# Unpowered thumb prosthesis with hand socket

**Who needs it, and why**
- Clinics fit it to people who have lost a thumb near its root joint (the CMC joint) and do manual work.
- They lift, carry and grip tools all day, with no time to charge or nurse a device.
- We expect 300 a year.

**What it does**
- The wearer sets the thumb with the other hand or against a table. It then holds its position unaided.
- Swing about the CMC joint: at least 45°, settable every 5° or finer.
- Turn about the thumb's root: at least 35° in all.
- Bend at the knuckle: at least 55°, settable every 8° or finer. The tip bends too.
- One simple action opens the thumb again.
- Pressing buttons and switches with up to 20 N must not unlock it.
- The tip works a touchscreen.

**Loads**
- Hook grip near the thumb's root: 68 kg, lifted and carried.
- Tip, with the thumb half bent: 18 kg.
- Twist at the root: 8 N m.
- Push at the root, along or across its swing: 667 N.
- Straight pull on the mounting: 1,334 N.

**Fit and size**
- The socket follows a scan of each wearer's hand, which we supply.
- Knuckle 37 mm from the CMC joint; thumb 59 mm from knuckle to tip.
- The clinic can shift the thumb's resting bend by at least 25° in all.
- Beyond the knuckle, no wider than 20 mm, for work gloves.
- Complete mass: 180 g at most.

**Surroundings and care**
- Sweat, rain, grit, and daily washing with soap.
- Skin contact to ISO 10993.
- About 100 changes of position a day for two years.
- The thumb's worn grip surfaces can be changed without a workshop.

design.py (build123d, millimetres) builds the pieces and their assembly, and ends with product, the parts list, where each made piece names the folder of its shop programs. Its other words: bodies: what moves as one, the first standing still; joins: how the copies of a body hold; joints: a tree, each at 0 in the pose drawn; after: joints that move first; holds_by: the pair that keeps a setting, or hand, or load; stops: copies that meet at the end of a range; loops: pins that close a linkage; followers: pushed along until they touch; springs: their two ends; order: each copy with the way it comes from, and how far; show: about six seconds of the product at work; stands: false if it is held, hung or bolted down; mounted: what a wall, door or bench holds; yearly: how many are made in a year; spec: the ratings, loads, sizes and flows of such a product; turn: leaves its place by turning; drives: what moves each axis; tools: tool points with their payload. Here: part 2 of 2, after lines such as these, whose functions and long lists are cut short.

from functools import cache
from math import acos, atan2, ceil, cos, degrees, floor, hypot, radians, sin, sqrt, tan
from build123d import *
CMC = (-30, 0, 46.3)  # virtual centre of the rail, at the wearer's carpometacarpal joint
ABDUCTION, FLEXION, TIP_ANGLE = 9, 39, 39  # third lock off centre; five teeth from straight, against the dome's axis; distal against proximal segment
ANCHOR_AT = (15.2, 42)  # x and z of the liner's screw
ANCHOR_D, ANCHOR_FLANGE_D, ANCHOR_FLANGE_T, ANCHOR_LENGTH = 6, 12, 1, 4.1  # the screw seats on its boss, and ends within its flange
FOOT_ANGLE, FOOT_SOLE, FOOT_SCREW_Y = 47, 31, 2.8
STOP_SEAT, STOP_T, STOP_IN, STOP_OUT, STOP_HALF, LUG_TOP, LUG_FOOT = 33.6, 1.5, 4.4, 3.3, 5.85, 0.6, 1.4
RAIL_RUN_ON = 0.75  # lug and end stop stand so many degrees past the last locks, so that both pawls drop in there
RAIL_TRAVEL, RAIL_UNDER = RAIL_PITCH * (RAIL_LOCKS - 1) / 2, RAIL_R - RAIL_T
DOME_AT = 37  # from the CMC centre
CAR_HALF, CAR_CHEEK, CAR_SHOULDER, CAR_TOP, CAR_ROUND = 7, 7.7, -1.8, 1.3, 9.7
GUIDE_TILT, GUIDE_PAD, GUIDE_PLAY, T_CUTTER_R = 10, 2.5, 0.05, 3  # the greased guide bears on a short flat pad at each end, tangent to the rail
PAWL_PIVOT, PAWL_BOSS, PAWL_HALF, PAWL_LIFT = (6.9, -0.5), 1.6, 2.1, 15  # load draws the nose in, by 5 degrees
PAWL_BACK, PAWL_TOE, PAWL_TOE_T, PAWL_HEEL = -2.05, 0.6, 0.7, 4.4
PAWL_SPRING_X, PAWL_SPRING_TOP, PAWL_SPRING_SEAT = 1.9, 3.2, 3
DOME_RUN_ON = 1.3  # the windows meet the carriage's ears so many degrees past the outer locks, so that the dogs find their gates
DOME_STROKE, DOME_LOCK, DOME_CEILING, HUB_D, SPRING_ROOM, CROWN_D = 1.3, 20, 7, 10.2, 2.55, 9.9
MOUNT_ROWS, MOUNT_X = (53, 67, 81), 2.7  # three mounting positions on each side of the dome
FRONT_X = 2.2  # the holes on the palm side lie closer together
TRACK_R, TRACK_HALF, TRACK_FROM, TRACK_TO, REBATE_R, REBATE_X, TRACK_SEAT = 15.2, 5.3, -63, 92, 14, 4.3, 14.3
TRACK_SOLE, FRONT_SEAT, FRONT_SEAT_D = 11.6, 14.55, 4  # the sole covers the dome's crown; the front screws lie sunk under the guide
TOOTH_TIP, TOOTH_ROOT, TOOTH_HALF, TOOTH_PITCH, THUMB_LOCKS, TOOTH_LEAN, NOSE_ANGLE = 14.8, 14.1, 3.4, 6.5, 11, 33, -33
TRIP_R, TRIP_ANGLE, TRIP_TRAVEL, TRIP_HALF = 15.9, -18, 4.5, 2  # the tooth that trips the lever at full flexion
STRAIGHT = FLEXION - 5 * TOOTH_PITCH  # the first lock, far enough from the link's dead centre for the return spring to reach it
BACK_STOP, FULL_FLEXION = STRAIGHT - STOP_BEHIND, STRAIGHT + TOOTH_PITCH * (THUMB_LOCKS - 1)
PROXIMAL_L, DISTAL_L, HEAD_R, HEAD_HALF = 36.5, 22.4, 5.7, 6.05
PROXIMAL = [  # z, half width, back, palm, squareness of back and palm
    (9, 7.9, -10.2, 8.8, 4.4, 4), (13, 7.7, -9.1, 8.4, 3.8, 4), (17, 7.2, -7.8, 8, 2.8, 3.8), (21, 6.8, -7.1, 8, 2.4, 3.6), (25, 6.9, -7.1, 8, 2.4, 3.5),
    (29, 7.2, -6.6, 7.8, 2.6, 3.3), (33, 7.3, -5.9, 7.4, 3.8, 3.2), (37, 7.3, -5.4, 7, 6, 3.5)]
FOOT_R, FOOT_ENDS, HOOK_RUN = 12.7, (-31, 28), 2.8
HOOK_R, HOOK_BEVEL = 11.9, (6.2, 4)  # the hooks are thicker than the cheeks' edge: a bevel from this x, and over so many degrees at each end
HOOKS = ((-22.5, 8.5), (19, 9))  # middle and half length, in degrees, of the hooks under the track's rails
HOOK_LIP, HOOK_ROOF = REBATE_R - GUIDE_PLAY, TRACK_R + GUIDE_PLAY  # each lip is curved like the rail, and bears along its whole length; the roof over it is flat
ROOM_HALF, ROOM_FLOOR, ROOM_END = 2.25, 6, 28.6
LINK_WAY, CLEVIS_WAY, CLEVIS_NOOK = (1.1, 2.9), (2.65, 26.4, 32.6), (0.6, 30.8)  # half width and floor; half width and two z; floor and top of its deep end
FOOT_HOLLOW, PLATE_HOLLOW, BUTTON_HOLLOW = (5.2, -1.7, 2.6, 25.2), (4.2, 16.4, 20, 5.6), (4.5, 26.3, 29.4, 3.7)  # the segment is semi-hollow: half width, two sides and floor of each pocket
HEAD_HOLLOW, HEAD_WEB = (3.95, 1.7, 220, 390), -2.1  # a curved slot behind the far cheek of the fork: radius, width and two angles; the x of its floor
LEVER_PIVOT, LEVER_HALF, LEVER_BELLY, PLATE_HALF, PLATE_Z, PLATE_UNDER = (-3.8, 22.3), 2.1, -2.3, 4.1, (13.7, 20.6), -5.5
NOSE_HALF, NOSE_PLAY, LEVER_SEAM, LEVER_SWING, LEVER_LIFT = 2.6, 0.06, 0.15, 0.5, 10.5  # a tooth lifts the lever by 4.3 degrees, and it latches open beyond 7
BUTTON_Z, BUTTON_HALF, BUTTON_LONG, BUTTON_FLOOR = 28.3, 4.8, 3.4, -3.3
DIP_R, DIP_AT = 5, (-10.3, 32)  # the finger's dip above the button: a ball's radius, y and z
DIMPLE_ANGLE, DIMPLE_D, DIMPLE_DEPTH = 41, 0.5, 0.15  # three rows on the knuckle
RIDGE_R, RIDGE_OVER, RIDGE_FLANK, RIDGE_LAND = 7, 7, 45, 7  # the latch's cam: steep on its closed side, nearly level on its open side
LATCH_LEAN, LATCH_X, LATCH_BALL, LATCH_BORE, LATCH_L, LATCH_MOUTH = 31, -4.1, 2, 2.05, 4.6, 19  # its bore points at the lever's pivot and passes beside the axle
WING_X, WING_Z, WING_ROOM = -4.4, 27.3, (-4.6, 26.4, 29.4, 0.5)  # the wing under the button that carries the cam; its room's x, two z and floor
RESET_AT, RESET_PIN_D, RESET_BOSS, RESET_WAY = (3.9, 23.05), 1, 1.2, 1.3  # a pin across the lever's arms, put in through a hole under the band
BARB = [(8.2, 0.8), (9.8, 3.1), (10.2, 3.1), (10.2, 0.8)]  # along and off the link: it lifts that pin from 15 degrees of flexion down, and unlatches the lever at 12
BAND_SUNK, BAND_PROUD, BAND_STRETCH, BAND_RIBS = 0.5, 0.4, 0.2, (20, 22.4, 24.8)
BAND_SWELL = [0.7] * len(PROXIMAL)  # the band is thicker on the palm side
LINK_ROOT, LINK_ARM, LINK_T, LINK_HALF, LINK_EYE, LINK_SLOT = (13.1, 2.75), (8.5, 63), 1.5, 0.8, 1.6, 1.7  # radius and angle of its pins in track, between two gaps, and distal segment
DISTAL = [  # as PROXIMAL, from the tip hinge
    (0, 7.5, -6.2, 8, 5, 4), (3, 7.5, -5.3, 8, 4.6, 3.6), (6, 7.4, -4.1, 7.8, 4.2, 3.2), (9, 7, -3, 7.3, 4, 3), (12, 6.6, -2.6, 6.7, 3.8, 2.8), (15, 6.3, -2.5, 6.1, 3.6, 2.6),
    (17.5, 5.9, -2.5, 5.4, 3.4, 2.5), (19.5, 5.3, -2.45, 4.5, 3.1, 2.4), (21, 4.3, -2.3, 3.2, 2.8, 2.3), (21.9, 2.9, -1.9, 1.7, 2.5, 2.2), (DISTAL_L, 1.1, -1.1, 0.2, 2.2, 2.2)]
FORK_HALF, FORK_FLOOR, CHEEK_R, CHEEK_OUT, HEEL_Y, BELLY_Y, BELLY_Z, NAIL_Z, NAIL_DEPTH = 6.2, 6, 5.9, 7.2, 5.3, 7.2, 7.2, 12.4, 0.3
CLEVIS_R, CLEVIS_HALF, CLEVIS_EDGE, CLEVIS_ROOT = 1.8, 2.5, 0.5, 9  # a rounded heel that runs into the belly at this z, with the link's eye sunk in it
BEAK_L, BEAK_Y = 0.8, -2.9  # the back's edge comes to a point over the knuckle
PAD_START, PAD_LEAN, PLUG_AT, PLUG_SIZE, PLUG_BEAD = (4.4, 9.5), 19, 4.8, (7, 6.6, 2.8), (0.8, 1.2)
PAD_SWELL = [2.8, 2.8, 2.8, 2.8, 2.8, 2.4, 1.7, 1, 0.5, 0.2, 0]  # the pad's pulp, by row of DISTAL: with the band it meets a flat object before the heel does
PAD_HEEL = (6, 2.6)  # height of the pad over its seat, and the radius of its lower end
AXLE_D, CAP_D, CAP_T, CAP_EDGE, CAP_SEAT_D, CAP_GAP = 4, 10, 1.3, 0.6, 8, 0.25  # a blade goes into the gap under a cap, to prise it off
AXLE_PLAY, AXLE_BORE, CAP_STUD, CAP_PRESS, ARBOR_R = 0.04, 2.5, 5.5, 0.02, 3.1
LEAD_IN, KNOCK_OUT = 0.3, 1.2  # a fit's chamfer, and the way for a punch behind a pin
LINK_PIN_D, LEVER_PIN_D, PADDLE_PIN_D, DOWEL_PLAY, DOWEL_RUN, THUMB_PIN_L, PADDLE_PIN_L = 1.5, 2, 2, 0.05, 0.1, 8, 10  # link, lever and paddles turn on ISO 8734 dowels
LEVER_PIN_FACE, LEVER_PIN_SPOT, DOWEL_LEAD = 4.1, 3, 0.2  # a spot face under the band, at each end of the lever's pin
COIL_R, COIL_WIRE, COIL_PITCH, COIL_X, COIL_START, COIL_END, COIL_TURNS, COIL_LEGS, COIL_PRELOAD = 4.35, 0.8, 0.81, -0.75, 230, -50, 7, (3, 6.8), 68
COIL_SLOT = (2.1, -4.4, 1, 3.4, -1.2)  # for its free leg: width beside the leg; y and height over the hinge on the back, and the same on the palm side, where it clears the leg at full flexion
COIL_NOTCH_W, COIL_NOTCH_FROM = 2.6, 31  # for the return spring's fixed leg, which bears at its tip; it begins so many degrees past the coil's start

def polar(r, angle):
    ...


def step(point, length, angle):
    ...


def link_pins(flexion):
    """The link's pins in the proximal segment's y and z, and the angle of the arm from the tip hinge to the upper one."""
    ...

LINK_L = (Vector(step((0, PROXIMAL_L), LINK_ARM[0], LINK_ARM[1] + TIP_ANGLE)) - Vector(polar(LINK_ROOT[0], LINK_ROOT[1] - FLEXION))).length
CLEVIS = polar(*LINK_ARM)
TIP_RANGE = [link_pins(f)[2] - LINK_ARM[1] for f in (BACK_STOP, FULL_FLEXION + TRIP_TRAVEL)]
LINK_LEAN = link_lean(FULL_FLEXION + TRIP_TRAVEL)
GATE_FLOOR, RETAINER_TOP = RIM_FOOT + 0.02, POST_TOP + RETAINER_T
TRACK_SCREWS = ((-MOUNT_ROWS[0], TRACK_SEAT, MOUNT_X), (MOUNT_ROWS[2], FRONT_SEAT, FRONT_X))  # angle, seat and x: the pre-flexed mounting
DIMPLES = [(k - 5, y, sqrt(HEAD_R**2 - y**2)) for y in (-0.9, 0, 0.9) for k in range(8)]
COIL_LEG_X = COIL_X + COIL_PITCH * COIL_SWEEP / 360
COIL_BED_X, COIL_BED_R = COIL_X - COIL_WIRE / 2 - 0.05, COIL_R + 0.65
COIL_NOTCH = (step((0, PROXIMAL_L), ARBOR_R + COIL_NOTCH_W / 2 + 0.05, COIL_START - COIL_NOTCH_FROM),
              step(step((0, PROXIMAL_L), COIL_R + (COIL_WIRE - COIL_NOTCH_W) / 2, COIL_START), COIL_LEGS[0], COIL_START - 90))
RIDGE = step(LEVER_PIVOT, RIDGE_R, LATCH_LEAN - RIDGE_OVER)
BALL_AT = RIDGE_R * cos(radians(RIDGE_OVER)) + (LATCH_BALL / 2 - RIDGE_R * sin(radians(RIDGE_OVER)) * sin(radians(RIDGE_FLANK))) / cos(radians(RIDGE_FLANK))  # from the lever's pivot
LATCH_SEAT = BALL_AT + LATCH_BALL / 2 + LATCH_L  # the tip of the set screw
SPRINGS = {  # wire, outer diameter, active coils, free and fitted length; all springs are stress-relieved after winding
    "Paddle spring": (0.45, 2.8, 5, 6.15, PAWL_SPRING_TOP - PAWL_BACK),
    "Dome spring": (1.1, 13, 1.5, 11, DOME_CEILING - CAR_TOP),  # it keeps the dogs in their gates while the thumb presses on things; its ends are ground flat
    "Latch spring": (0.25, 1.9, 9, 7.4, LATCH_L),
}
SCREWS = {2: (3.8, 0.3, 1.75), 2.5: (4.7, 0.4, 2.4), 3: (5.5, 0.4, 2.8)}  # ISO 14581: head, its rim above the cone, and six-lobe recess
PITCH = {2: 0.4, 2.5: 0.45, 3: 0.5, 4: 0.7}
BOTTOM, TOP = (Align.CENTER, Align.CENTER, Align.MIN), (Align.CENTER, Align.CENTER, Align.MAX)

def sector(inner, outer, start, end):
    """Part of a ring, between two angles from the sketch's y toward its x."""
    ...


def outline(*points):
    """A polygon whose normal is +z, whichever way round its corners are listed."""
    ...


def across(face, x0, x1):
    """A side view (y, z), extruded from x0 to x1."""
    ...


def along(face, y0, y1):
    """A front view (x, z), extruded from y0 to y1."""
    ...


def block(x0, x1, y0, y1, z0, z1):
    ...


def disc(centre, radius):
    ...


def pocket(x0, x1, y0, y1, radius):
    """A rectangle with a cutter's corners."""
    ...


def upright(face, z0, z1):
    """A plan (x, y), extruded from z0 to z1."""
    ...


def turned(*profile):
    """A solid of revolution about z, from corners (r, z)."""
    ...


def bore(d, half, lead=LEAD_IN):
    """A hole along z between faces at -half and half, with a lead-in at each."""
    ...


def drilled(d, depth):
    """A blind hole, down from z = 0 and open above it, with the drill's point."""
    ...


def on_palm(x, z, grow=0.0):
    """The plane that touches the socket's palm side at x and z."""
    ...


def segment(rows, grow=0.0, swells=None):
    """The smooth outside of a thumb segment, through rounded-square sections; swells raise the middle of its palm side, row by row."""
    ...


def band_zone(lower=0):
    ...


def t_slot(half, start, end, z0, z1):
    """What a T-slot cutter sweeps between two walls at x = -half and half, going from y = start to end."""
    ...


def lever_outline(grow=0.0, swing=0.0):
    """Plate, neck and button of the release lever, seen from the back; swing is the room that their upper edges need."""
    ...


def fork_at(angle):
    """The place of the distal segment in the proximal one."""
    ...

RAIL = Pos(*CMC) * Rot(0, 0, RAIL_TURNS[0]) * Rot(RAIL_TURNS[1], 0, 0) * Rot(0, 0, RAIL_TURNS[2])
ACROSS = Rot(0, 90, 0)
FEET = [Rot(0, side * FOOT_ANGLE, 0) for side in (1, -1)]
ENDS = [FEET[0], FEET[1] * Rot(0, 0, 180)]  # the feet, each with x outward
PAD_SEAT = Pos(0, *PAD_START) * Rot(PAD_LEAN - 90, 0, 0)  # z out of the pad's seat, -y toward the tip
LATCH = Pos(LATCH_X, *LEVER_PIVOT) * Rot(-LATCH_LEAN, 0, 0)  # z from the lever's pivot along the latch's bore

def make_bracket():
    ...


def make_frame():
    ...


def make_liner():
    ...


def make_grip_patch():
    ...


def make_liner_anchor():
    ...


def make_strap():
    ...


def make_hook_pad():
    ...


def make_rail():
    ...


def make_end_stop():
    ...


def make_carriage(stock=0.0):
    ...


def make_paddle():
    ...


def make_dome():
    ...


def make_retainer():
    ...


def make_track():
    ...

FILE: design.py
def make_proximal_segment(stock=0.0):
    hinge, side = (0, PROXIMAL_L), TRACK_HALF + 0.1
    with BuildSketch() as side_view:
        back, front = ([polar(HOOK_R, end + way * HOOK_BEVEL[1]), polar(FOOT_R, end), polar(22, end)] for end, way in zip(FOOT_ENDS, (1, -1)))
        add(outline((0, 0), *back, (-12, PROXIMAL_L), (HEAD_R, PROXIMAL_L), (HEAD_R, 31), (12, 31), *front[::-1]))
        Circle(HOOK_R, mode=Mode.SUBTRACT)
    with BuildPart() as proximal:
        add(segment(PROXIMAL))
        add(across(side_view.sketch, -10, 10), mode=Mode.INTERSECT)
        add(across(disc(hinge, HEAD_R), -HEAD_HALF, HEAD_HALF))
        with Locations(fork_at(TIP_RANGE[1])):  # the distal segment's belly stops here at full flexion
            add(block(-9, 9, 0, BELLY_Y, HEAD_R - 0.05, 20), mode=Mode.SUBTRACT)
            add([block(x0, x1, 0, HEEL_Y + 0.25, 0, 20) for x0, x1 in ((HEAD_HALF, 9), (-9, -HEAD_HALF))], mode=Mode.SUBTRACT)
        for turn in (90, -90):
            with Locations(Pos(0, 0, PROXIMAL_L) * Rot(0, turn, 0)):
                add(turned((0, HEAD_HALF), (CHEEK_R + 0.3, HEAD_HALF), (CHEEK_R + 2.3, HEAD_HALF + 2), (0, HEAD_HALF + 2)), mode=Mode.SUBTRACT)  # scoop for the fork
            with Locations(Rot(0, turn, 0)):
                add(turned((0, HOOK_BEVEL[0]), (HOOK_R - 0.02, HOOK_BEVEL[0]), (FOOT_R - 0.02, HOOK_BEVEL[0] + FOOT_R - HOOK_R), (FOOT_R - 0.02, 9), (0, 9)), mode=Mode.SUBTRACT)
        for sign in (1, -1):
            add(along(outline((sign * 7.4, 9), (sign * 6.9, 21), (sign * 10, 21), (sign * 10, 9)), -12, 12), mode=Mode.SUBTRACT)  # side facet
        add(band_zone() - segment(PROXIMAL, -BAND_SUNK), mode=Mode.SUBTRACT)
        # guide on the track
        add(across(sector(10, REBATE_R + 0.5, -50, 50), -REBATE_X - 0.1, REBATE_X + 0.1), mode=Mode.SUBTRACT)
        add(upright(pocket(-side, side, -3.6, 2.6, 0.76), 9, TRACK_R + 0.6), mode=Mode.SUBTRACT)
        for angle, _ in HOOKS:
            with Locations(Rot(-angle, 0, 0)):
                way = angle / abs(angle)
                add(t_slot(side, -HOOK_RUN * way, 6 * way, HOOK_LIP - 0.5, HOOK_ROOF) - across(disc((0, 0), HOOK_LIP), -9, 9), mode=Mode.SUBTRACT)
        with Locations(Rot(-HOOKS[1][0], 0, 0)):
            add(block(-ROOM_HALF, ROOM_HALF, -3, 9, 12, TRIP_R + 0.2), mode=Mode.SUBTRACT)  # way for the trip tooth
        # room for lever and link
        add(along(lever_outline(LEVER_SEAM, LEVER_SWING), -12, PLATE_UNDER + 0.2), mode=Mode.SUBTRACT)
        add(along(lever_outline(LEVER_SEAM, LEVER_SWING) & pocket(-9, 9, 23, 40, 0.1), -12, BUTTON_FLOOR), mode=Mode.SUBTRACT)
        add(along(pocket(-ROOM_HALF, ROOM_HALF, 8, ROOM_END, 1.26), -12, ROOM_FLOOR), mode=Mode.SUBTRACT)
        add(along(pocket(WING_ROOM[0], ROOM_HALF + 0.4, *WING_ROOM[1:3], 0.76), -12, WING_ROOM[3]), mode=Mode.SUBTRACT)
        half, low, high = CLEVIS_WAY
        add(along(pocket(-half, half, low, high, 0.76) + pocket(-LINK_WAY[0], LINK_WAY[0], low + 2, 50, 0.76), LINK_WAY[1], 12), mode=Mode.SUBTRACT)
        add(along(pocket(-half, half, low, CLEVIS_NOOK[1], 0.76), CLEVIS_NOOK[0], 12), mode=Mode.SUBTRACT)
        seat, spot = (LEVER_PIN_D + DOWEL_PLAY) / 2, LEVER_PIN_SPOT / 2
        mouth = [(seat, LEVER_PIN_FACE - DOWEL_LEAD), (seat + DOWEL_LEAD, LEVER_PIN_FACE), (spot, LEVER_PIN_FACE), (spot, 9), (0, 9)]
        with Locations(Pos(0, *LEVER_PIVOT) * ACROSS):
            add(turned(*[(r, -z) for r, z in mouth[::-1]], *mouth), mode=Mode.SUBTRACT)
        # hollows
        add(upright(pocket(-FOOT_HOLLOW[0], *FOOT_HOLLOW[:3], 1.52), TRACK_R, FOOT_HOLLOW[3]), mode=Mode.SUBTRACT)
        add(along(pocket(-PLATE_HOLLOW[0], *PLATE_HOLLOW[:3], 1.52), -12, PLATE_HOLLOW[3]), mode=Mode.SUBTRACT)
        add(along(pocket(-ROOM_HALF, *BUTTON_HOLLOW[:3], 1.52), -12, BUTTON_HOLLOW[3]), mode=Mode.SUBTRACT)
        radius, width, start, end = HEAD_HOLLOW
        with BuildSketch() as curved_slot:
            SlotArc(Edge.make_three_point_arc(*[step(hinge, radius, angle) for angle in (start, (start + end) / 2, end)]), width)
        add(across(curved_slot.sketch, -9, HEAD_WEB), mode=Mode.SUBTRACT)
        add(across(disc(RESET_AT, RESET_WAY / 2), 0, 9), mode=Mode.SUBTRACT)
        with Locations(LATCH * Pos(0, 0, LATCH_MOUTH)):
            add([drilled(LATCH_BORE, LATCH_MOUTH - RIDGE_R), upright(disc((0, 0), 2.5 / 2), LATCH_SEAT - LATCH_MOUTH - 0.7, 2)], mode=Mode.SUBTRACT)  # M2.5
        # bed of the return spring, with a notch for its fixed leg and a slot for the other
        with BuildSketch() as coil_bed:
            add(disc(hinge, COIL_BED_R))
            SlotCenterPoint(Vector(COIL_NOTCH[0]) / 2 + Vector(COIL_NOTCH[1]) / 2, COIL_NOTCH[1], COIL_NOTCH_W)
        beside, back_y, back_z, palm_y, palm_z = COIL_SLOT
        slot = upright(pocket(COIL_LEG_X - beside, COIL_LEG_X + 0.55, back_y, 9, 0.8), PROXIMAL_L + back_z, 45) + block(COIL_LEG_X, 9, 0.6, 9, PROXIMAL_L + back_z, 45)
        slot += along(pocket(COIL_LEG_X - beside, 9, PROXIMAL_L + palm_z, 45, 0.8), palm_y, 9)
        add(across(coil_bed.sketch, COIL_BED_X, 9) + slot - across(disc(hinge, ARBOR_R), -9, 10), mode=Mode.SUBTRACT)  # the arbor carries the axle inside the coil
        with Locations(fork_at(0) * ACROSS):
            add(bore(AXLE_D - 2 * stock, HEAD_HALF, LEAD_IN + stock), mode=Mode.SUBTRACT)
        with Locations((0, *DIP_AT)):
            Sphere(DIP_R, mode=Mode.SUBTRACT)
        with Locations(*[fork_at(-DIMPLE_ANGLE) * Pos(*spot) for spot in DIMPLES]):
            add(drilled(DIMPLE_D, DIMPLE_DEPTH), mode=Mode.SUBTRACT)
    return proximal.part


def make_release_lever():
    tip = step(polar(TOOTH_ROOT + 0.03, NOSE_ANGLE), NOSE_PLAY, NOSE_ANGLE + 90 - TOOTH_LEAN)
    front, back = step(tip, 1.3, NOSE_ANGLE - TOOTH_LEAN), step(tip, 1.5, NOSE_ANGLE + 89 - TOOTH_LEAN)
    brow, end = step(front, 1.7, NOSE_ANGLE + 90 - TOOTH_LEAN), BUTTON_Z + BUTTON_LONG + 1
    nose = [tip, front, brow, (-12, PLATE_Z[0]), (-12, PLATE_Z[1] - 1)]
    arm = [(LEVER_BELLY, RESET_AT[1] + RESET_BOSS), step(RESET_AT, RESET_BOSS - 0.02, 0), step(RESET_AT, RESET_BOSS - 0.02, 165), (LEVER_BELLY, 20.2)]
    sole = step(LEVER_PIVOT, BUTTON_FLOOR - LEVER_PIVOT[0], 90 - LEVER_LIFT)  # the button's underside lands flat on its floor
    crown = step(sole, (end - sole[1]) / cos(radians(LEVER_LIFT)), -LEVER_LIFT)
    land, flank = step(RIDGE, 1, LATCH_LEAN - RIDGE_OVER - 90 - RIDGE_LAND), step(RIDGE, 0.9, LATCH_LEAN + 90 + RIDGE_FLANK)
    with BuildSketch() as core:
        add(outline(*nose, (-12, end), crown, step(sole, (land[1] - sole[1]) / cos(radians(LEVER_LIFT)), -LEVER_LIFT), land, RIDGE, flank, (LEVER_BELLY, WING_Z),
                    *arm, polar(TRIP_R + 0.5, TRIP_ANGLE), polar(TOOTH_TIP + 0.2, TRIP_ANGLE), back))
        add(disc(RESET_AT, RESET_BOSS))
    with BuildSketch() as cover:
        add(outline((-12, PLATE_Z[0]), (PLATE_UNDER, PLATE_Z[0]), (PLATE_UNDER, 23), (-4.2, 24), crown, (-12, end)))
        Circle(TRACK_R + 0.15, mode=Mode.SUBTRACT)
    with BuildPart() as skin:
        add(segment(PROXIMAL))
        add(band_zone(2 * LEVER_SWING) - segment(PROXIMAL, -BAND_SUNK - BAND_STRETCH - LEVER_SWING), mode=Mode.SUBTRACT)  # the band bridges the neck
    side = step(link_pins(FULL_FLEXION + TRIP_TRAVEL)[0], LINK_HALF + 0.1, LINK_LEAN - 90)
    edge = step(side, (PLATE_Z[0] - side[1]) / cos(radians(LINK_LEAN)), LINK_LEAN)
    with BuildPart() as lever:
        add(across(cover.sketch, -9, 9))
        add(across(core.sketch, -LEVER_HALF, LEVER_HALF))
        add(across(core.sketch & pocket(-12, PLATE_UNDER, 9, 17, 0.1), -NOSE_HALF, NOSE_HALF))
        add(across(outline((-6, WING_Z), (LEVER_BELLY, WING_Z), flank, RIDGE, land, (-6, land[1])), WING_X, -LEVER_HALF))
        add(along(lever_outline(), -12, 12), mode=Mode.INTERSECT)
        add(skin.part, mode=Mode.INTERSECT)
        slot = outline((-12, 9), (-12, edge[1]), edge, step(edge, (LEVER_BELLY - edge[0]) / sin(radians(LINK_LEAN)), LINK_LEAN), (LEVER_BELLY, 26), (9, 26), (9, 9))
        add(across(slot, -LINK_SLOT / 2 - 0.05, LINK_SLOT / 2 + 0.05), mode=Mode.SUBTRACT)  # clears the link at full flexion, lifted or not
        add(across(disc(LEVER_PIVOT, (LEVER_PIN_D + DOWEL_RUN) / 2), -9, 9), mode=Mode.SUBTRACT)
        with Locations(Pos(0, *RESET_AT) * ACROSS):
            add(bore(RESET_PIN_D, LEVER_HALF), mode=Mode.SUBTRACT)
    return lever.part


def make_link():
    with BuildPart() as link:
        with BuildSketch():
            Circle(LINK_EYE)
            add(outline(*[(x, -y) for x, y in BARB]))
            with Locations((LINK_L / 2, 0)):
                Rectangle(LINK_L, 2 * LINK_HALF)
            with Locations((LINK_L, 0)):
                Circle(LINK_EYE)
        extrude(amount=LINK_T / 2, both=True)
        with Locations((0, 0), (LINK_L, 0)):
            Hole((LINK_PIN_D + DOWEL_RUN) / 2)
    return link.part


def pad_zone():
    return block(-9, 9, -20, 0, 0, 9)


def plug(grow):
    """The pad's plug and the bead that catches in its pocket, at the inner end of the plug."""
    (width, length, depth), (bead, high) = PLUG_SIZE, PLUG_BEAD
    with BuildPart() as shape:
        with BuildSketch():
            RectangleRounded(width + 2 * grow, length + 2 * grow, 2.7)
        extrude(amount=grow - depth)
        with BuildSketch(Plane.XY.offset(grow - depth)):
            RectangleRounded(width + 2 * bead, length + 2 * bead, T_CUTTER_R + 0.1)
        extrude(amount=high - grow)
    return Pos(0, -PLUG_AT, 0) * shape.part


def clevis():
    """The heel that carries the link's pin: two straight flanks that touch its round end."""
    def touch(foot, turn):
        reach = hypot(foot[0] - CLEVIS[0], foot[1] - CLEVIS[1])
        return step(CLEVIS, CLEVIS_R, degrees(atan2(foot[0] - CLEVIS[0], foot[1] - CLEVIS[1])) + turn * degrees(acos(CLEVIS_R / reach)))

    inner, outer = (3.4, FORK_FLOOR + 0.8), (BELLY_Y - 0.8, CLEVIS_ROOT)
    with BuildSketch() as side_view:
        with BuildLine():
            Polyline(touch(inner, -1), inner, (inner[0], CLEVIS_ROOT), outer, touch(outer, 1))
            ThreePointArc(touch(outer, 1), step(CLEVIS, CLEVIS_R, 150), touch(inner, -1))
        make_face()
    with BuildPart() as heel:
        add(across(side_view.sketch, -CLEVIS_HALF, CLEVIS_HALF))
        fillet([e for e in heel.edges() if abs(e.center().X) > 1 and e.center().Y > inner[0] + 0.1 and e.center().Z < CLEVIS_ROOT - 0.1], CLEVIS_EDGE)
    return heel.part

def make_distal_segment():
    leg = step(polar(COIL_R + COIL_WIRE / 2, COIL_END), 3, COIL_END + 90)
    leg_tip = step(leg, COIL_LEGS[1] - 2.2, COIL_END + 90)
    beak = along(outline((-FORK_HALF + 1, FORK_FLOOR), (0, FORK_FLOOR - BEAK_L), (FORK_HALF - 1, FORK_FLOOR)), -9, BEAK_Y)
    with BuildPart() as distal:
        add(segment(DISTAL))
        add(across(outline((-9, 0), (HEEL_Y, 0), (HEEL_Y, BELLY_Z), (BELLY_Y, BELLY_Z), (BELLY_Y, 30), (-9, 30)), -9, 9), mode=Mode.INTERSECT)
        add(across(disc((0, 0), CHEEK_R), -CHEEK_OUT, CHEEK_OUT))
        add(block(-FORK_HALF, FORK_HALF, -9, 9, -9, FORK_FLOOR) - beak, mode=Mode.SUBTRACT)
        for turn in (90, -90):
            with Locations(Rot(0, turn, 0)):
                add(turned((0, CHEEK_OUT), (CHEEK_R - 0.2, CHEEK_OUT), (CHEEK_R + 1.8, CHEEK_OUT + 1), (0, CHEEK_OUT + 1)), mode=Mode.SUBTRACT)  # seat of a cap
        add(clevis())
        add(block(-LINK_SLOT / 2, LINK_SLOT / 2, 2.5, 12, 0, FORK_FLOOR), mode=Mode.SUBTRACT)
        with Locations(Pos(0, *CLEVIS) * ACROSS):
            add(bore(LINK_PIN_D + DOWEL_PLAY, CLEVIS_HALF, DOWEL_LEAD), mode=Mode.SUBTRACT)
        with Locations(ACROSS):
            add(bore(AXLE_D, CHEEK_OUT), mode=Mode.SUBTRACT)
        add(across(outline(leg, leg_tip, (9, leg_tip[1]), (9, leg[1])), COIL_LEG_X - 1.8, COIL_LEG_X + 0.9), mode=Mode.SUBTRACT)  # bed of the spring's leg
        with Locations(PAD_SEAT):
            add([pad_zone(), plug(0)], mode=Mode.SUBTRACT)
        add(across(disc((DISTAL[4][2] + NAIL_DEPTH - 2, NAIL_Z), 2), -9, 9), mode=Mode.SUBTRACT)  # root of the nail
    return distal.part


def make_tip_pad():
    with BuildSketch() as side_view:
        add(outline((-20, 0), (0, 0), (0, PAD_HEEL[0]), (-20, PAD_HEEL[0] + 3)))
        fillet(vertices().group_by(Axis.X)[-1].sort_by(Axis.Y)[-1], PAD_HEEL[1])
    with BuildPart() as pad:
        add(PAD_SEAT.inverse() * segment(DISTAL, 0.15, PAD_SWELL))
        add(across(side_view.sketch, -9, 9), mode=Mode.INTERSECT)
        add(plug(0.1))
    return pad.part


def band_blank():
    with BuildPart() as blank:
        add(segment(PROXIMAL, BAND_PROUD, BAND_SWELL))
        add(band_zone(), mode=Mode.INTERSECT)
        for z in BAND_RIBS:
            add(block(-9, 9, 3, 12, z - 0.25, z + 0.25) - segment(PROXIMAL, BAND_PROUD - 0.3, BAND_SWELL), mode=Mode.SUBTRACT)
    return blank.part


def make_grip_band():
    with BuildPart() as band:
        add(band_blank())
        add(segment(PROXIMAL, -BAND_SUNK - BAND_STRETCH), mode=Mode.SUBTRACT)
    return band.part


def cap_head():
    with BuildPart() as head:
        add(turned((0, 0), (CAP_SEAT_D / 2, 0), (CAP_SEAT_D / 2, CAP_GAP), (CAP_D / 2, CAP_GAP), (CAP_D / 2, CAP_T), (0, CAP_T)))
        fillet(head.edges().sort_by(Axis.Z)[-1], CAP_EDGE)
    return head.part


def make_axle():
    barrel, length = (AXLE_D - AXLE_PLAY) / 2, 2 * CHEEK_OUT
    with BuildPart() as axle:
        add(cap_head())
        add(turned((0, 0), (barrel, 0), (barrel, LEAD_IN - length), (barrel - LEAD_IN, -length), (0, -length)))
        with Locations(Pos(0, 0, -length) * Rot(180, 0, 0)):
            add(drilled(AXLE_BORE, CAP_STUD + 1.5), mode=Mode.SUBTRACT)
    return axle.part


def make_axle_cap():
    stud = (AXLE_BORE + CAP_PRESS) / 2
    with BuildPart() as cap:
        add(cap_head())
        add(turned((0, 0), (stud, 0), (stud, LEAD_IN - CAP_STUD), (stud - LEAD_IN, -CAP_STUD), (0, -CAP_STUD)))
    return cap.part


def coil_path():
    """The return spring's wire about the tip hinge, from its fixed leg to the leg in the distal segment."""
    start = Vector(COIL_X, *polar(COIL_R, COIL_START))
    turns = Edge.make_helix(COIL_PITCH, COIL_LEG_X - COIL_X, COIL_R, lefthand=True).moved(Plane((COIL_X, 0, 0), x_dir=(0, start.Y, start.Z), z_dir=(1, 0, 0)).location)
    return [Edge.make_line(turns @ 0 - (turns % 0) * COIL_LEGS[0], turns @ 0), turns, Edge.make_line(turns @ 1, turns @ 1 + (turns % 1) * COIL_LEGS[1])]


def make_return_spring():
    legs = coil_path()
    with BuildPart() as spring:
        with Locations(Pos(COIL_X - COIL_WIRE / 2, 0, 0) * Rot(0, 90, 0)):
            add(upright(disc((0, 0), COIL_R + COIL_WIRE / 2 + 0.01) - disc((0, 0), COIL_R - COIL_WIRE / 2 - 0.01), -0.01, COIL_LEG_X - COIL_X + COIL_WIRE + 0.01))
        for leg in (legs[0], legs[2]):
            add(Solid.make_cylinder(COIL_WIRE / 2, leg.length, Plane(leg @ 0, z_dir=leg % 0)))
    return spring.part


def coil_spring(name):
    wire, outer, _, _, fitted = SPRINGS[name]
    with BuildPart() as spring:
        Cylinder(outer / 2, fitted, align=BOTTOM)
        Hole(outer / 2 - wire)
    return spring.part


def make_paddle_spring():
    return coil_spring("Paddle spring")


def make_dome_spring():
    return coil_spring("Dome spring")


def make_latch_spring():
    return coil_spring("Latch spring")


# ---------------------------------------------------------------- bought
def make_screw(size, length):
    """ISO 14581 countersunk screw with a six-lobe recess; its cone ends at z = 0."""
    head, rim, recess = SCREWS[size]
    with BuildPart() as screw:
        add(turned((0, rim), (head / 2, rim), (head / 2, 0), (size / 2, (size - head) / 2), (size / 2, rim + 0.2 - length), (size / 2 - 0.2, rim - length), (0, rim - length)))
        with BuildSketch(Plane.XY.offset(rim)):
            Circle(recess / 2)
            with PolarLocations(0.55 * recess, 6):
                Circle(0.19 * recess, mode=Mode.SUBTRACT)
        extrude(amount=-0.28 * size, mode=Mode.SUBTRACT)
    return screw.part


def make_liner_screw():
    """ISO 7380 M4 x 5 button head."""
    with BuildPart() as screw:
        with BuildSketch(Plane.XZ):
            with BuildLine():
                Polyline((1.6, 2.2), (0, 2.2), (0, -5), (1.6, -5), (2, -4.6), (2, 0), (3.8, 0), (3.8, 0.35))
                RadiusArc((3.8, 0.35), (1.6, 2.2), -4.4)
            make_face()
        revolve(axis=Axis.Z)
        with BuildSketch(Plane.XY.offset(2.2)):
            RegularPolygon(2.5 / 2, 6, major_radius=False)
        extrude(amount=-1.4, mode=Mode.SUBTRACT)
    return screw.part


def make_spring_pin(d, length):
    """ISO 8752 spring pin, closed to the size of its hole."""
    with BuildPart() as pin:
        Cylinder(d / 2, length, align=BOTTOM)
        chamfer(pin.edges().filter_by(GeomType.CIRCLE), d / 10)
        Hole(0.3 * d)
    return pin.part


def make_dowel(d, length):
    """ISO 8734 hardened dowel."""
    with BuildPart() as pin:
        Cylinder(d / 2, length, align=BOTTOM)
        chamfer(pin.edges().filter_by(GeomType.CIRCLE), d / 10)
    return pin.part


def make_latch_screw():
    """ISO 4026 M2.5 x 3 set screw, down from z = 0."""
    with BuildPart() as screw:
        add(turned((0, 0), (1.25, 0), (1.25, -2.7), (0.95, -3), (0, -3)))
        with BuildSketch():
            RegularPolygon(1.3 / 2, 6, major_radius=False)
        extrude(amount=-1.2, mode=Mode.SUBTRACT)
    return screw.part


def make_latch_ball():
    with BuildPart() as ball:
        Sphere(LATCH_BALL / 2)
    return ball.part


# ---------------------------------------------------------------- places
BASE = RAIL * Rot(0, ABDUCTION, 0) * Pos(0, 0, DOME_AT)
SIDES = [BASE, BASE * Rot(0, 0, 180)]
THUMB = BASE * Rot(-FLEXION, 0, 0)
HINGE = THUMB * fork_at(0)
TIP = THUMB * fork_at(TIP_ANGLE)
ROOT_PIN, TOP_PIN, _ = link_pins(FLEXION)
LINK = THUMB * Plane((0, *ROOT_PIN), x_dir=Vector(0, *TOP_PIN) - Vector(0, *ROOT_PIN), z_dir=(1, 0, 0)).location
ANCHOR = on_palm(*ANCHOR_AT).location

if __name__ == "__main__":
    bracket, paddle, paddle_spring, paddle_pin = make_bracket(), make_paddle(), make_paddle_spring(), make_dowel(PADDLE_PIN_D, PADDLE_PIN_L)
    rail_screw, stop_screw, track_screw = make_screw(3, 6), make_screw(3, 8), make_screw(2, 5)
    assembly = Compound(children=[
        Location() * make_frame(),  # Frame-1
        Location() * make_liner(),  # Liner-1
        Location() * make_grip_patch(),  # Grip patch-1
        Location() * make_strap(),  # Strap-1
        Location() * make_hook_pad(),  # Hook pad-1
        ANCHOR * Pos(0, 0, -ANCHOR_LENGTH) * make_liner_anchor(),  # Liner anchor-1
        ANCHOR * make_liner_screw(),  # Liner screw-1
        *[RAIL * foot * Pos(0, 0, FOOT_SOLE) * bracket for foot in ENDS],  # Bracket
        RAIL * make_rail(),  # Rail-1
        RAIL * FEET[0] * Pos(0, 0, STOP_SEAT + STOP_T) * make_end_stop(),  # End stop-1
        *[RAIL * FEET[0] * Pos(0, y, STOP_SEAT + STOP_T) * stop_screw for y in (FOOT_SCREW_Y, -FOOT_SCREW_Y)],  # Stop screw
        *[RAIL * FEET[1] * Pos(0, y, STOP_SEAT) * rail_screw for y in (FOOT_SCREW_Y, -FOOT_SCREW_Y)],  # Rail screw
        BASE * make_carriage(),  # Carriage-1
        *[side * paddle for side in SIDES],  # Paddle
        *[side * Pos(PAWL_PIVOT[0], PADDLE_PIN_L / 2, PAWL_PIVOT[1]) * Rot(90, 0, 0) * paddle_pin for side in SIDES],  # Paddle pin
        *[side * Pos(PAWL_SPRING_X, 0, PAWL_BACK) * paddle_spring for side in SIDES],  # Paddle spring
        BASE * Pos(0, 0, CAR_TOP) * make_dome_spring(),  # Dome spring-1
        BASE * make_dome(),  # Dome-1
        BASE * make_retainer(),  # Retainer-1
        BASE * Pos(0, 0, RETAINER_TOP) * make_screw(2.5, 4),  # Retainer screw-1
        BASE * make_track(),  # Track-1
        *[BASE * Rot(-TRACK_SCREWS[0][0], 0, 0) * Pos(x, 0, TRACK_SEAT) * track_screw for x in (MOUNT_X, -MOUNT_X)],  # Back track screw
        *[BASE * Rot(-TRACK_SCREWS[1][0], 0, 0) * Pos(x, 0, FRONT_SEAT) * track_screw for x in (FRONT_X, -FRONT_X)],  # Front track screw
        THUMB * make_proximal_segment(),  # Proximal segment-1
        THUMB * make_release_lever(),  # Release lever-1
        THUMB * Pos(-THUMB_PIN_L / 2, *LEVER_PIVOT) * ACROSS * make_dowel(LEVER_PIN_D, THUMB_PIN_L),  # Lever pin-1
        THUMB * Pos(-2, *RESET_AT) * ACROSS * make_spring_pin(RESET_PIN_D, 4),  # Reset pin-1
        THUMB * LATCH * Pos(0, 0, LATCH_SEAT - LATCH_L) * make_latch_spring(),  # Latch spring-1
        THUMB * LATCH * Pos(0, 0, BALL_AT) * make_latch_ball(),  # Latch ball-1
        THUMB * LATCH * Pos(0, 0, LATCH_SEAT + 3) * make_latch_screw(),  # Latch screw-1
        THUMB * make_grip_band(),  # Grip band-1
        LINK * make_link(),  # Link-1
        THUMB * Pos(-THUMB_PIN_L / 2, *ROOT_PIN) * ACROSS * make_dowel(LINK_PIN_D, THUMB_PIN_L),  # Track pin-1
        THUMB * Pos(-CLEVIS_HALF, *TOP_PIN) * ACROSS * make_dowel(LINK_PIN_D, 2 * CLEVIS_HALF),  # Clevis pin-1
        HINGE * make_return_spring(),  # Return spring-1
        TIP * make_distal_segment(),  # Distal segment-1
        TIP * PAD_SEAT * make_tip_pad(),  # Tip pad-1
        TIP * Pos(CHEEK_OUT, 0, 0) * ACROSS * make_axle(),  # Axle-1
        TIP * Rot(0, 0, 180) * Pos(CHEEK_OUT, 0, 0) * ACROSS * make_axle_cap(),  # Axle cap-1
    ])


def at(place, x=0, y=0, z=0):
    return [round(v, 4) for v in (place * Pos(x, y, z)).position]


def way(place, x, y, z):
    return [round(v, 6) for v in (place * Pos(x, y, z)).position - place.position]


def made(folder, material, finish, **more):
    return {"folder": folder, "material": material, "finish": finish, **more}


def thread(male, size, start, end):
    return {"male": male, "d": size, "pitch": PITCH[size], "from": list(start), "to": list(end)}


def screw(size, length, grams):
    return {"bought": f"ISO 14581 M{size}x{length} six-lobe countersunk screw", "material": "stainless steel 304", "finish": "stainless steel", "grams": grams,
            "threads": [thread(True, size, (0, 0, (size - SCREWS[size][0]) / 2), (0, 0, SCREWS[size][1] - length))]}


def spring_pin(d, length, grams):
    return {"bought": f"ISO 8752 slotted spring pin {d} x {length} C", "material": HARD, "finish": "stainless steel", "grams": grams}


def dowel(d, length, grams):
    return {"bought": f"ISO 8734 hardened dowel pin {d:g} x {length:g} C1", "material": HARD, "finish": "stainless steel", "grams": grams}


def put(copies, place=None, x=0, y=0, z=1, travel=20, **more):
    return {"put": copies.split(", "), **({"from": way(place, x, y, z), "travel": travel} if place else {}), **more}


TITANIUM = "titanium grade 2"
HARD = "stainless steel 420"
SPRING_WIRE = "stainless steel 304"
GUNMETAL, BLASTED = "#77736a titanium", "#928d82 steel"
COIL, HOOK_Z, PINCH_Z = coil_path(), 17, 17
PINCH = round(8000 / (PROXIMAL_L * cos(radians(TIP_ANGLE)) + PINCH_Z))
# No supply, motor, sensor, board or cable: the other hand sets every axis, and pawls and dogs hold it. Guides, teeth and pins run in a trace of waterproof grease.
product = {
    "name": "Point + with Point Thumb, on a partial-hand socket",
    "yearly": 300,
    "pieces": {
        "Frame": made("frame", "PA12", "black paint"),
        "Liner": made("liner", "silicone", "#f0a468 rubber"),
        "Grip patch": made("grip_patch", "rubber", "black rubber"),  # one size from one mould: it is thin enough to bend onto any palm
        "Strap": made("strap", "fabric", "black fabric"),  # polyester webbing, loop side in
        "Hook pad": made("hook_pad", "fabric", "black fabric"),  # hook tape
        "Liner anchor": made("liner_anchor", "stainless steel 316", "stainless steel"),
        "Liner screw": {"bought": "ISO7380 M4x5", "finish": "stainless steel"},
        "Bracket": made("bracket", HARD, "stainless steel"),
        "Rail": made("rail", HARD, BLASTED),  # steel, like carriage and dome, as its teeth and flanges would yield in grade 2 titanium
        "End stop": made("end_stop", HARD, "#b8b2a4 steel"),
        "Stop screw": screw(3, 8, 0.45),
        "Rail screw": screw(3, 6, 0.36),
        "Carriage": made("carriage", HARD, BLASTED),
        "Paddle": made("paddle", HARD, "#b8b2a4 steel"),
        "Paddle pin": dowel(PADDLE_PIN_D, PADDLE_PIN_L, 0.25),
        "Paddle spring": made("paddle_spring", SPRING_WIRE, "stainless steel"),
        "Dome spring": made("dome_spring", SPRING_WIRE, "stainless steel"),
        "Dome": made("dome", HARD, BLASTED),
        "Retainer": made("retainer", HARD, "stainless steel"),
        "Retainer screw": screw(2.5, 4, 0.18),
        "Track": made("track", HARD, "#8a857b steel"),
        "Back track screw": screw(2, 5, 0.13),
        "Front track screw": screw(2, 5, 0.13),
        "Proximal segment": made("proximal_segment", HARD, "#77736a steel"),  # steel, as its hooks and its pins' seats would yield in grade 2 titanium
        "Release lever": made("release_lever", HARD, "#77736a steel"),
        "Lever pin": dowel(LEVER_PIN_D, THUMB_PIN_L, 0.2),
        "Reset pin": spring_pin(RESET_PIN_D, 4, 0.02),
        "Latch spring": made("latch_spring", SPRING_WIRE, "stainless steel"),
        "Latch ball": {"bought": "BALL 2"},
        "Latch screw": {"bought": "ISO4026 M2.5x3", "finish": "stainless steel"},
        "Grip band": made("grip_band", "silicone", "black rubber"),
        "Link": made("link", HARD, "stainless steel"),
        "Track pin": dowel(LINK_PIN_D, THUMB_PIN_L, 0.11),
        "Clevis pin": dowel(LINK_PIN_D, 2 * CLEVIS_HALF, 0.07),
        "Return spring": made("return_spring", "stainless spring steel 301", "stainless steel", flexible=True),
        "Distal segment": made("distal_segment", TITANIUM, GUNMETAL),
        "Tip pad": made("tip_pad", "silicone", "#55534f rubber"),  # carbon-filled, so that it works a touchscreen
        "Axle": made("axle", "stainless steel 303", "gold"),
        "Axle cap": made("axle_cap", "stainless steel 303", "gold"),
    },
    "bodies": {
        "socket": ["Frame-1", "Rail-1"],
        "carriage": ["Carriage-1", "Paddle pin-1", "Paddle pin-2", "Paddle spring-1", "Paddle spring-2", "Dome spring-1", "Retainer-1", "Retainer screw-1"],
        "palm paddle": ["Paddle-1"],
        "back paddle": ["Paddle-2"],
        "dome": ["Dome-1", "Track-1", "Back track screw-1", "Back track screw-2", "Front track screw-1", "Front track screw-2", "Track pin-1"],
        "proximal": ["Proximal segment-1", "Lever pin-1", "Latch spring-1", "Latch screw-1", "Grip band-1", "Return spring-1"],
        "lever": ["Release lever-1", "Reset pin-1"],
        "ball": ["Latch ball-1"],
        "link": ["Link-1"],
        "distal": ["Distal segment-1", "Tip pad-1", "Clevis pin-1", "Axle-1", "Axle cap-1"],
    },
    "joins": [  # every thread also gets removable threadlocker
        ["Bracket-1", "Frame-1", "glue"], ["Bracket-2", "Frame-1", "glue"],
        ["Grip patch-1", "Frame-1", "glue"], ["Liner-1", "Liner anchor-1", "overmould"],
        ["Strap-1", "Frame-1", "glue"], ["Hook pad-1", "Frame-1", "glue"],  # one on each side of the slit
        # The dowels are slip fits with retaining compound, so that they do not strain the thin walls round them
        ["Paddle pin-1", "Carriage-1", "glue"], ["Paddle pin-2", "Carriage-1", "glue"],  # only the pin's tail is wetted, once its tip is through the paddle, so that the paddle stays free
        ["Track pin-1", "Track-1", "glue"], ["Lever pin-1", "Proximal segment-1", "glue"], ["Clevis pin-1", "Distal segment-1", "glue"],
        ["Reset pin-1", "Release lever-1", "press"], ["Axle cap-1", "Axle-1", "press"],
        ["Grip band-1", "Proximal segment-1", "press"],  # stretched into its groove, and changed by hand
        ["Tip pad-1", "Distal segment-1", "snap"],
    ],
    "joints": [
        # Each paddle locks one way: only the one behind the travel is pressed, and the other clicks over the teeth
        {"name": "abduction", "type": "hinge", "on": "socket", "moves": "carriage", "at": list(CMC), "axis": way(RAIL, 0, 1, 0),
         "range": [-RAIL_TRAVEL - RAIL_RUN_ON - ABDUCTION, RAIL_TRAVEL + RAIL_RUN_ON - ABDUCTION], "after": {"palm paddle": PAWL_LIFT, "back paddle": PAWL_LIFT}, "holds_by": ["Paddle-1", "Rail-1"]},
        *[{"name": name, "type": "hinge", "on": "carriage", "moves": name, "at": at(side, PAWL_PIVOT[0], 0, PAWL_PIVOT[1]), "axis": way(side, 0, 1, 0), "range": [0, PAWL_LIFT], "holds_by": "hand"}
          for name, side in zip(("palm paddle", "back paddle"), SIDES)],
        # It locks only in the middle and at both ends, just before the dome's windows meet the carriage's ears
        {"name": "rotation", "type": "turn-slide", "on": "carriage", "moves": "dome", "at": at(BASE), "axis": way(BASE, 0, 0, 1),
         "range": {"slide": [-DOME_STROKE, 0], "turn": [-DOME_LOCK - DOME_RUN_ON, DOME_LOCK + DOME_RUN_ON]}, "after": {"rotation.slide": -DOME_STROKE}, "holds_by": ["Carriage-1", "Dome-1"]},
        # A ratchet: it bends freely against the return spring, and straightens only once the button or the trip tooth has lifted the lever
        {"name": "flexion", "type": "hinge", "on": "dome", "moves": "proximal", "at": at(BASE), "axis": way(BASE, -1, 0, 0),
         "range": [BACK_STOP - FLEXION, FULL_FLEXION + TRIP_TRAVEL - FLEXION], "holds_by": ["Release lever-1", "Track-1"]},
        {"name": "tip", "type": "hinge", "on": "proximal", "moves": "distal", "at": at(HINGE), "axis": way(BASE, -1, 0, 0), "range": [floor(TIP_RANGE[0]) - TIP_ANGLE, ceil(TIP_RANGE[1]) - TIP_ANGLE]},
        {"name": "link", "type": "hinge", "on": "dome", "moves": "link", "at": at(LINK), "axis": way(BASE, -1, 0, 0)},
        {"name": "release", "type": "hinge", "on": "proximal", "moves": "lever", "at": at(THUMB, 0, *LEVER_PIVOT), "axis": way(BASE, -1, 0, 0), "range": [0, LEVER_LIFT]},
        {"name": "latch", "type": "slide", "on": "proximal", "moves": "ball", "at": at(THUMB * LATCH), "axis": way(THUMB * LATCH, 0, 0, -1), "range": [-0.6, 0.1]},
    ],
    "loops": [{"between": ["link", "distal"], "at": at(THUMB, 0, *TOP_PIN), "axis": way(BASE, -1, 0, 0)}],
    # The lever rides the teeth until it is lifted past the latch's ridge; the ball then holds it clear until the link resets it
    "followers": [{"joint": "release", "between": ["Release lever-1", "Track-1"], "toward": -1}, {"joint": "latch", "between": ["Latch ball-1", "Release lever-1"], "toward": 1}],
    "stops": [
        {"joint": "abduction", "at": -RAIL_TRAVEL - RAIL_RUN_ON - ABDUCTION, "between": ["Carriage-1", "Rail-1"]},
        {"joint": "abduction", "at": RAIL_TRAVEL + RAIL_RUN_ON - ABDUCTION, "between": ["Carriage-1", "End stop-1"]},
        {"joint": "palm paddle", "at": 0, "between": ["Paddle-1", "Rail-1"]},
        {"joint": "back paddle", "at": 0, "between": ["Paddle-2", "Rail-1"]},
        {"joint": "palm paddle", "at": PAWL_LIFT, "between": ["Paddle-1", "Carriage-1"]},
        {"joint": "back paddle", "at": PAWL_LIFT, "between": ["Paddle-2", "Carriage-1"]},
        {"joint": "rotation.slide", "at": -DOME_STROKE, "between": ["Dome-1", "Carriage-1"]},
        {"joint": "rotation.slide", "at": 0, "between": ["Dome-1", "Retainer-1"]},
        {"joint": "release", "at": LEVER_LIFT, "between": ["Release lever-1", "Proximal segment-1"]},
        {"joint": "flexion", "at": BACK_STOP - FLEXION, "between": ["Proximal segment-1", "Track-1"]},
        {"joint": "flexion", "at": FULL_FLEXION + TRIP_TRAVEL - FLEXION, "between": ["Distal segment-1", "Proximal segment-1"]},
    ],
    "springs": [
        *[{"copy": f"Paddle spring-{k + 1}", "from": [name, at(SIDES[k], PAWL_SPRING_X, 0, PAWL_BACK)], "to": ["carriage", at(SIDES[k], PAWL_SPRING_X, 0, PAWL_SPRING_TOP)]}
          for k, name in enumerate(("palm paddle", "back paddle"))],
        {"copy": "Dome spring-1", "from": ["carriage", at(BASE, z=CAR_TOP)], "to": ["dome", at(BASE, z=DOME_CEILING)]},
        {"copy": "Latch spring-1", "from": ["proximal", at(THUMB * LATCH, z=LATCH_SEAT)], "to": ["ball", at(THUMB * LATCH, z=LATCH_SEAT - LATCH_L)]},
        {"copy": "Return spring-1", "from": ["proximal", at(HINGE, *(COIL[0] @ 0))], "to": ["distal", at(HINGE, *(COIL[2] @ 1))]},
    ],
    "order": [
        put("Frame-1"),
        *[{"put": [f"Bracket-{k + 1}"], "path": [way(RAIL * foot, 0, 0, -16), list(Vector(0, 0, 45) - Vector(at(RAIL * foot, z=14))), [0, 0, 70]]} for k, foot in enumerate(FEET)],
        put("Grip patch-1", ANCHOR), put("Hook pad-1", Location(), y=1, z=0), put("Strap-1", Location(), y=1, z=0),
        {"group": "liner", "steps": [put("Liner anchor-1"), put("Liner-1", ANCHOR, z=-1)]},
        {"put": ["@liner"], "path": [way(ANCHOR, 0, 0, -12), [0, 0, 100]]}, put("Liner screw-1", ANCHOR),  # the liner goes in folded
        {"group": "thumb", "steps": [
            put("Track-1"), put("Proximal segment-1", BASE * Rot(-125, 0, 0), turn={"at": at(BASE), "axis": way(BASE, -1, 0, 0), "angle": 125 - FLEXION}),
            {"put": ["Link-1"], "path": [way(LINK, 11.5, 1.4, 0), way(LINK, 12, -1.4, 0), way(LINK, 20, 0, 0)]}, put("Track pin-1", THUMB, x=1, z=0),
            {"put": ["Release lever-1"], "path": [way(THUMB, 0, -0.8, 0.3), way(THUMB, 0, -20, 0)]}, put("Lever pin-1, Reset pin-1", THUMB, x=1, z=0),
            put("Latch ball-1", THUMB * LATCH), put("Latch spring-1", THUMB * LATCH), put("Latch screw-1", THUMB * LATCH),
            put("Grip band-1", THUMB, travel=30), put("Return spring-1", THUMB, x=1, z=0),
            put("Distal segment-1", TIP), put("Axle-1", TIP, x=1, z=0), put("Axle cap-1", TIP, x=-1, z=0), put("Clevis pin-1", TIP, x=1, z=0),
            put("Tip pad-1", TIP * PAD_SEAT)]},
        {"group": "sprung carriage", "steps": [  # upside down: the springs stand in their holes, and the paddles are laid on them and pinned
            put("Carriage-1"), put("Paddle spring-1, Paddle spring-2", BASE, z=-1),
            *[{"put": [f"Paddle-{k + 1}"], "path": [way(side, 0, 0, -20)]} for k, side in enumerate(SIDES)], put("Paddle pin-1, Paddle pin-2", BASE, y=1, z=0)]},
        {"group": "base", "steps": [
            put("Rail-1"), put("@sprung carriage", RAIL * Rot(0, 75, 0), turn={"at": list(CMC), "axis": way(RAIL, 0, 1, 0), "angle": 75 - ABDUCTION}),  # with both paddles held down
            put("Dome spring-1", BASE), put("Dome-1", BASE), put("Retainer-1", BASE), put("Retainer screw-1", BASE),
            put("@thumb", BASE * Rot(-15, 0, 0)),
            put("Back track screw-1, Back track screw-2", BASE * Rot(-TRACK_SCREWS[0][0], 0, 0)),
            put("Front track screw-1, Front track screw-2", BASE * Rot(-TRACK_SCREWS[1][0], 0, 0))]},
        put("@base", RAIL, travel=40), *[put(f"Rail screw-{k}", RAIL * FEET[1]) for k in (1, 2)],
        put("End stop-1", RAIL * FEET[0]), *[put(f"Stop screw-{k}", RAIL * FEET[0]) for k in (1, 2)],
    ],
    "show": [
        {"move": {"flexion": FULL_FLEXION + TRIP_TRAVEL - FLEXION}, "seconds": 0.7},
        {"move": {"flexion": STRAIGHT - FLEXION}, "seconds": 0.3},
        {"move": {"palm paddle": PAWL_LIFT, "back paddle": PAWL_LIFT}, "seconds": 0.3},
        {"move": {"abduction": -RAIL_TRAVEL - ABDUCTION}, "seconds": 0.9},
        {"move": {"abduction": RAIL_TRAVEL - ABDUCTION}, "seconds": 1.1},
        {"move": {"palm paddle": 0, "back paddle": 0}, "seconds": 0.3},
        {"move": {"rotation.slide": -DOME_STROKE}, "seconds": 0.3},
        {"move": {"rotation.turn": DOME_LOCK}, "seconds": 0.5},
        {"move": {"rotation.turn": -DOME_LOCK}, "seconds": 0.7},
        {"move": {"rotation.slide": 0}, "seconds": 0.3},
        {"move": {"flexion": FULL_FLEXION - FLEXION, "abduction": RAIL_TRAVEL - ABDUCTION, "rotation.turn": -DOME_LOCK, "rotation.slide": 0}, "seconds": 1.6},
    ],
    "drives": [],
    "stands": False,
    "mounted": ["Frame-1"],  # worn on the hand
    "tools": [
        {"on": "Proximal segment-1", "at": at(THUMB, 0, 8, HOOK_Z), "payload_kg": 68},
        {"on": "Tip pad-1", "at": at(TIP, 0, 5, PINCH_Z), "payload_kg": round(PINCH / 9.81)},
    ],
    "spec": {
        "grams": 140,
        "loads": [
            {"on": "Distal segment-1", "newtons": PINCH, "way": way(TIP, 0, -1, 0), "at": at(TIP, 0, 2, PINCH_Z)},
            {"on": "Proximal segment-1", "newtons": 667, "way": way(THUMB, 0, -1, 0), "at": at(THUMB, 0, 8, HOOK_Z)},
            {"on": "Carriage-1", "newtons": 667, "way": way(BASE, 1, 0, 0)},
            {"on": "Carriage-1", "newtons": 667, "way": way(BASE, 0, 1, 0)},
            {"on": "Rail-1", "newtons": 1334, "way": way(RAIL, 0, 0, 1)},
        ],
    },
}
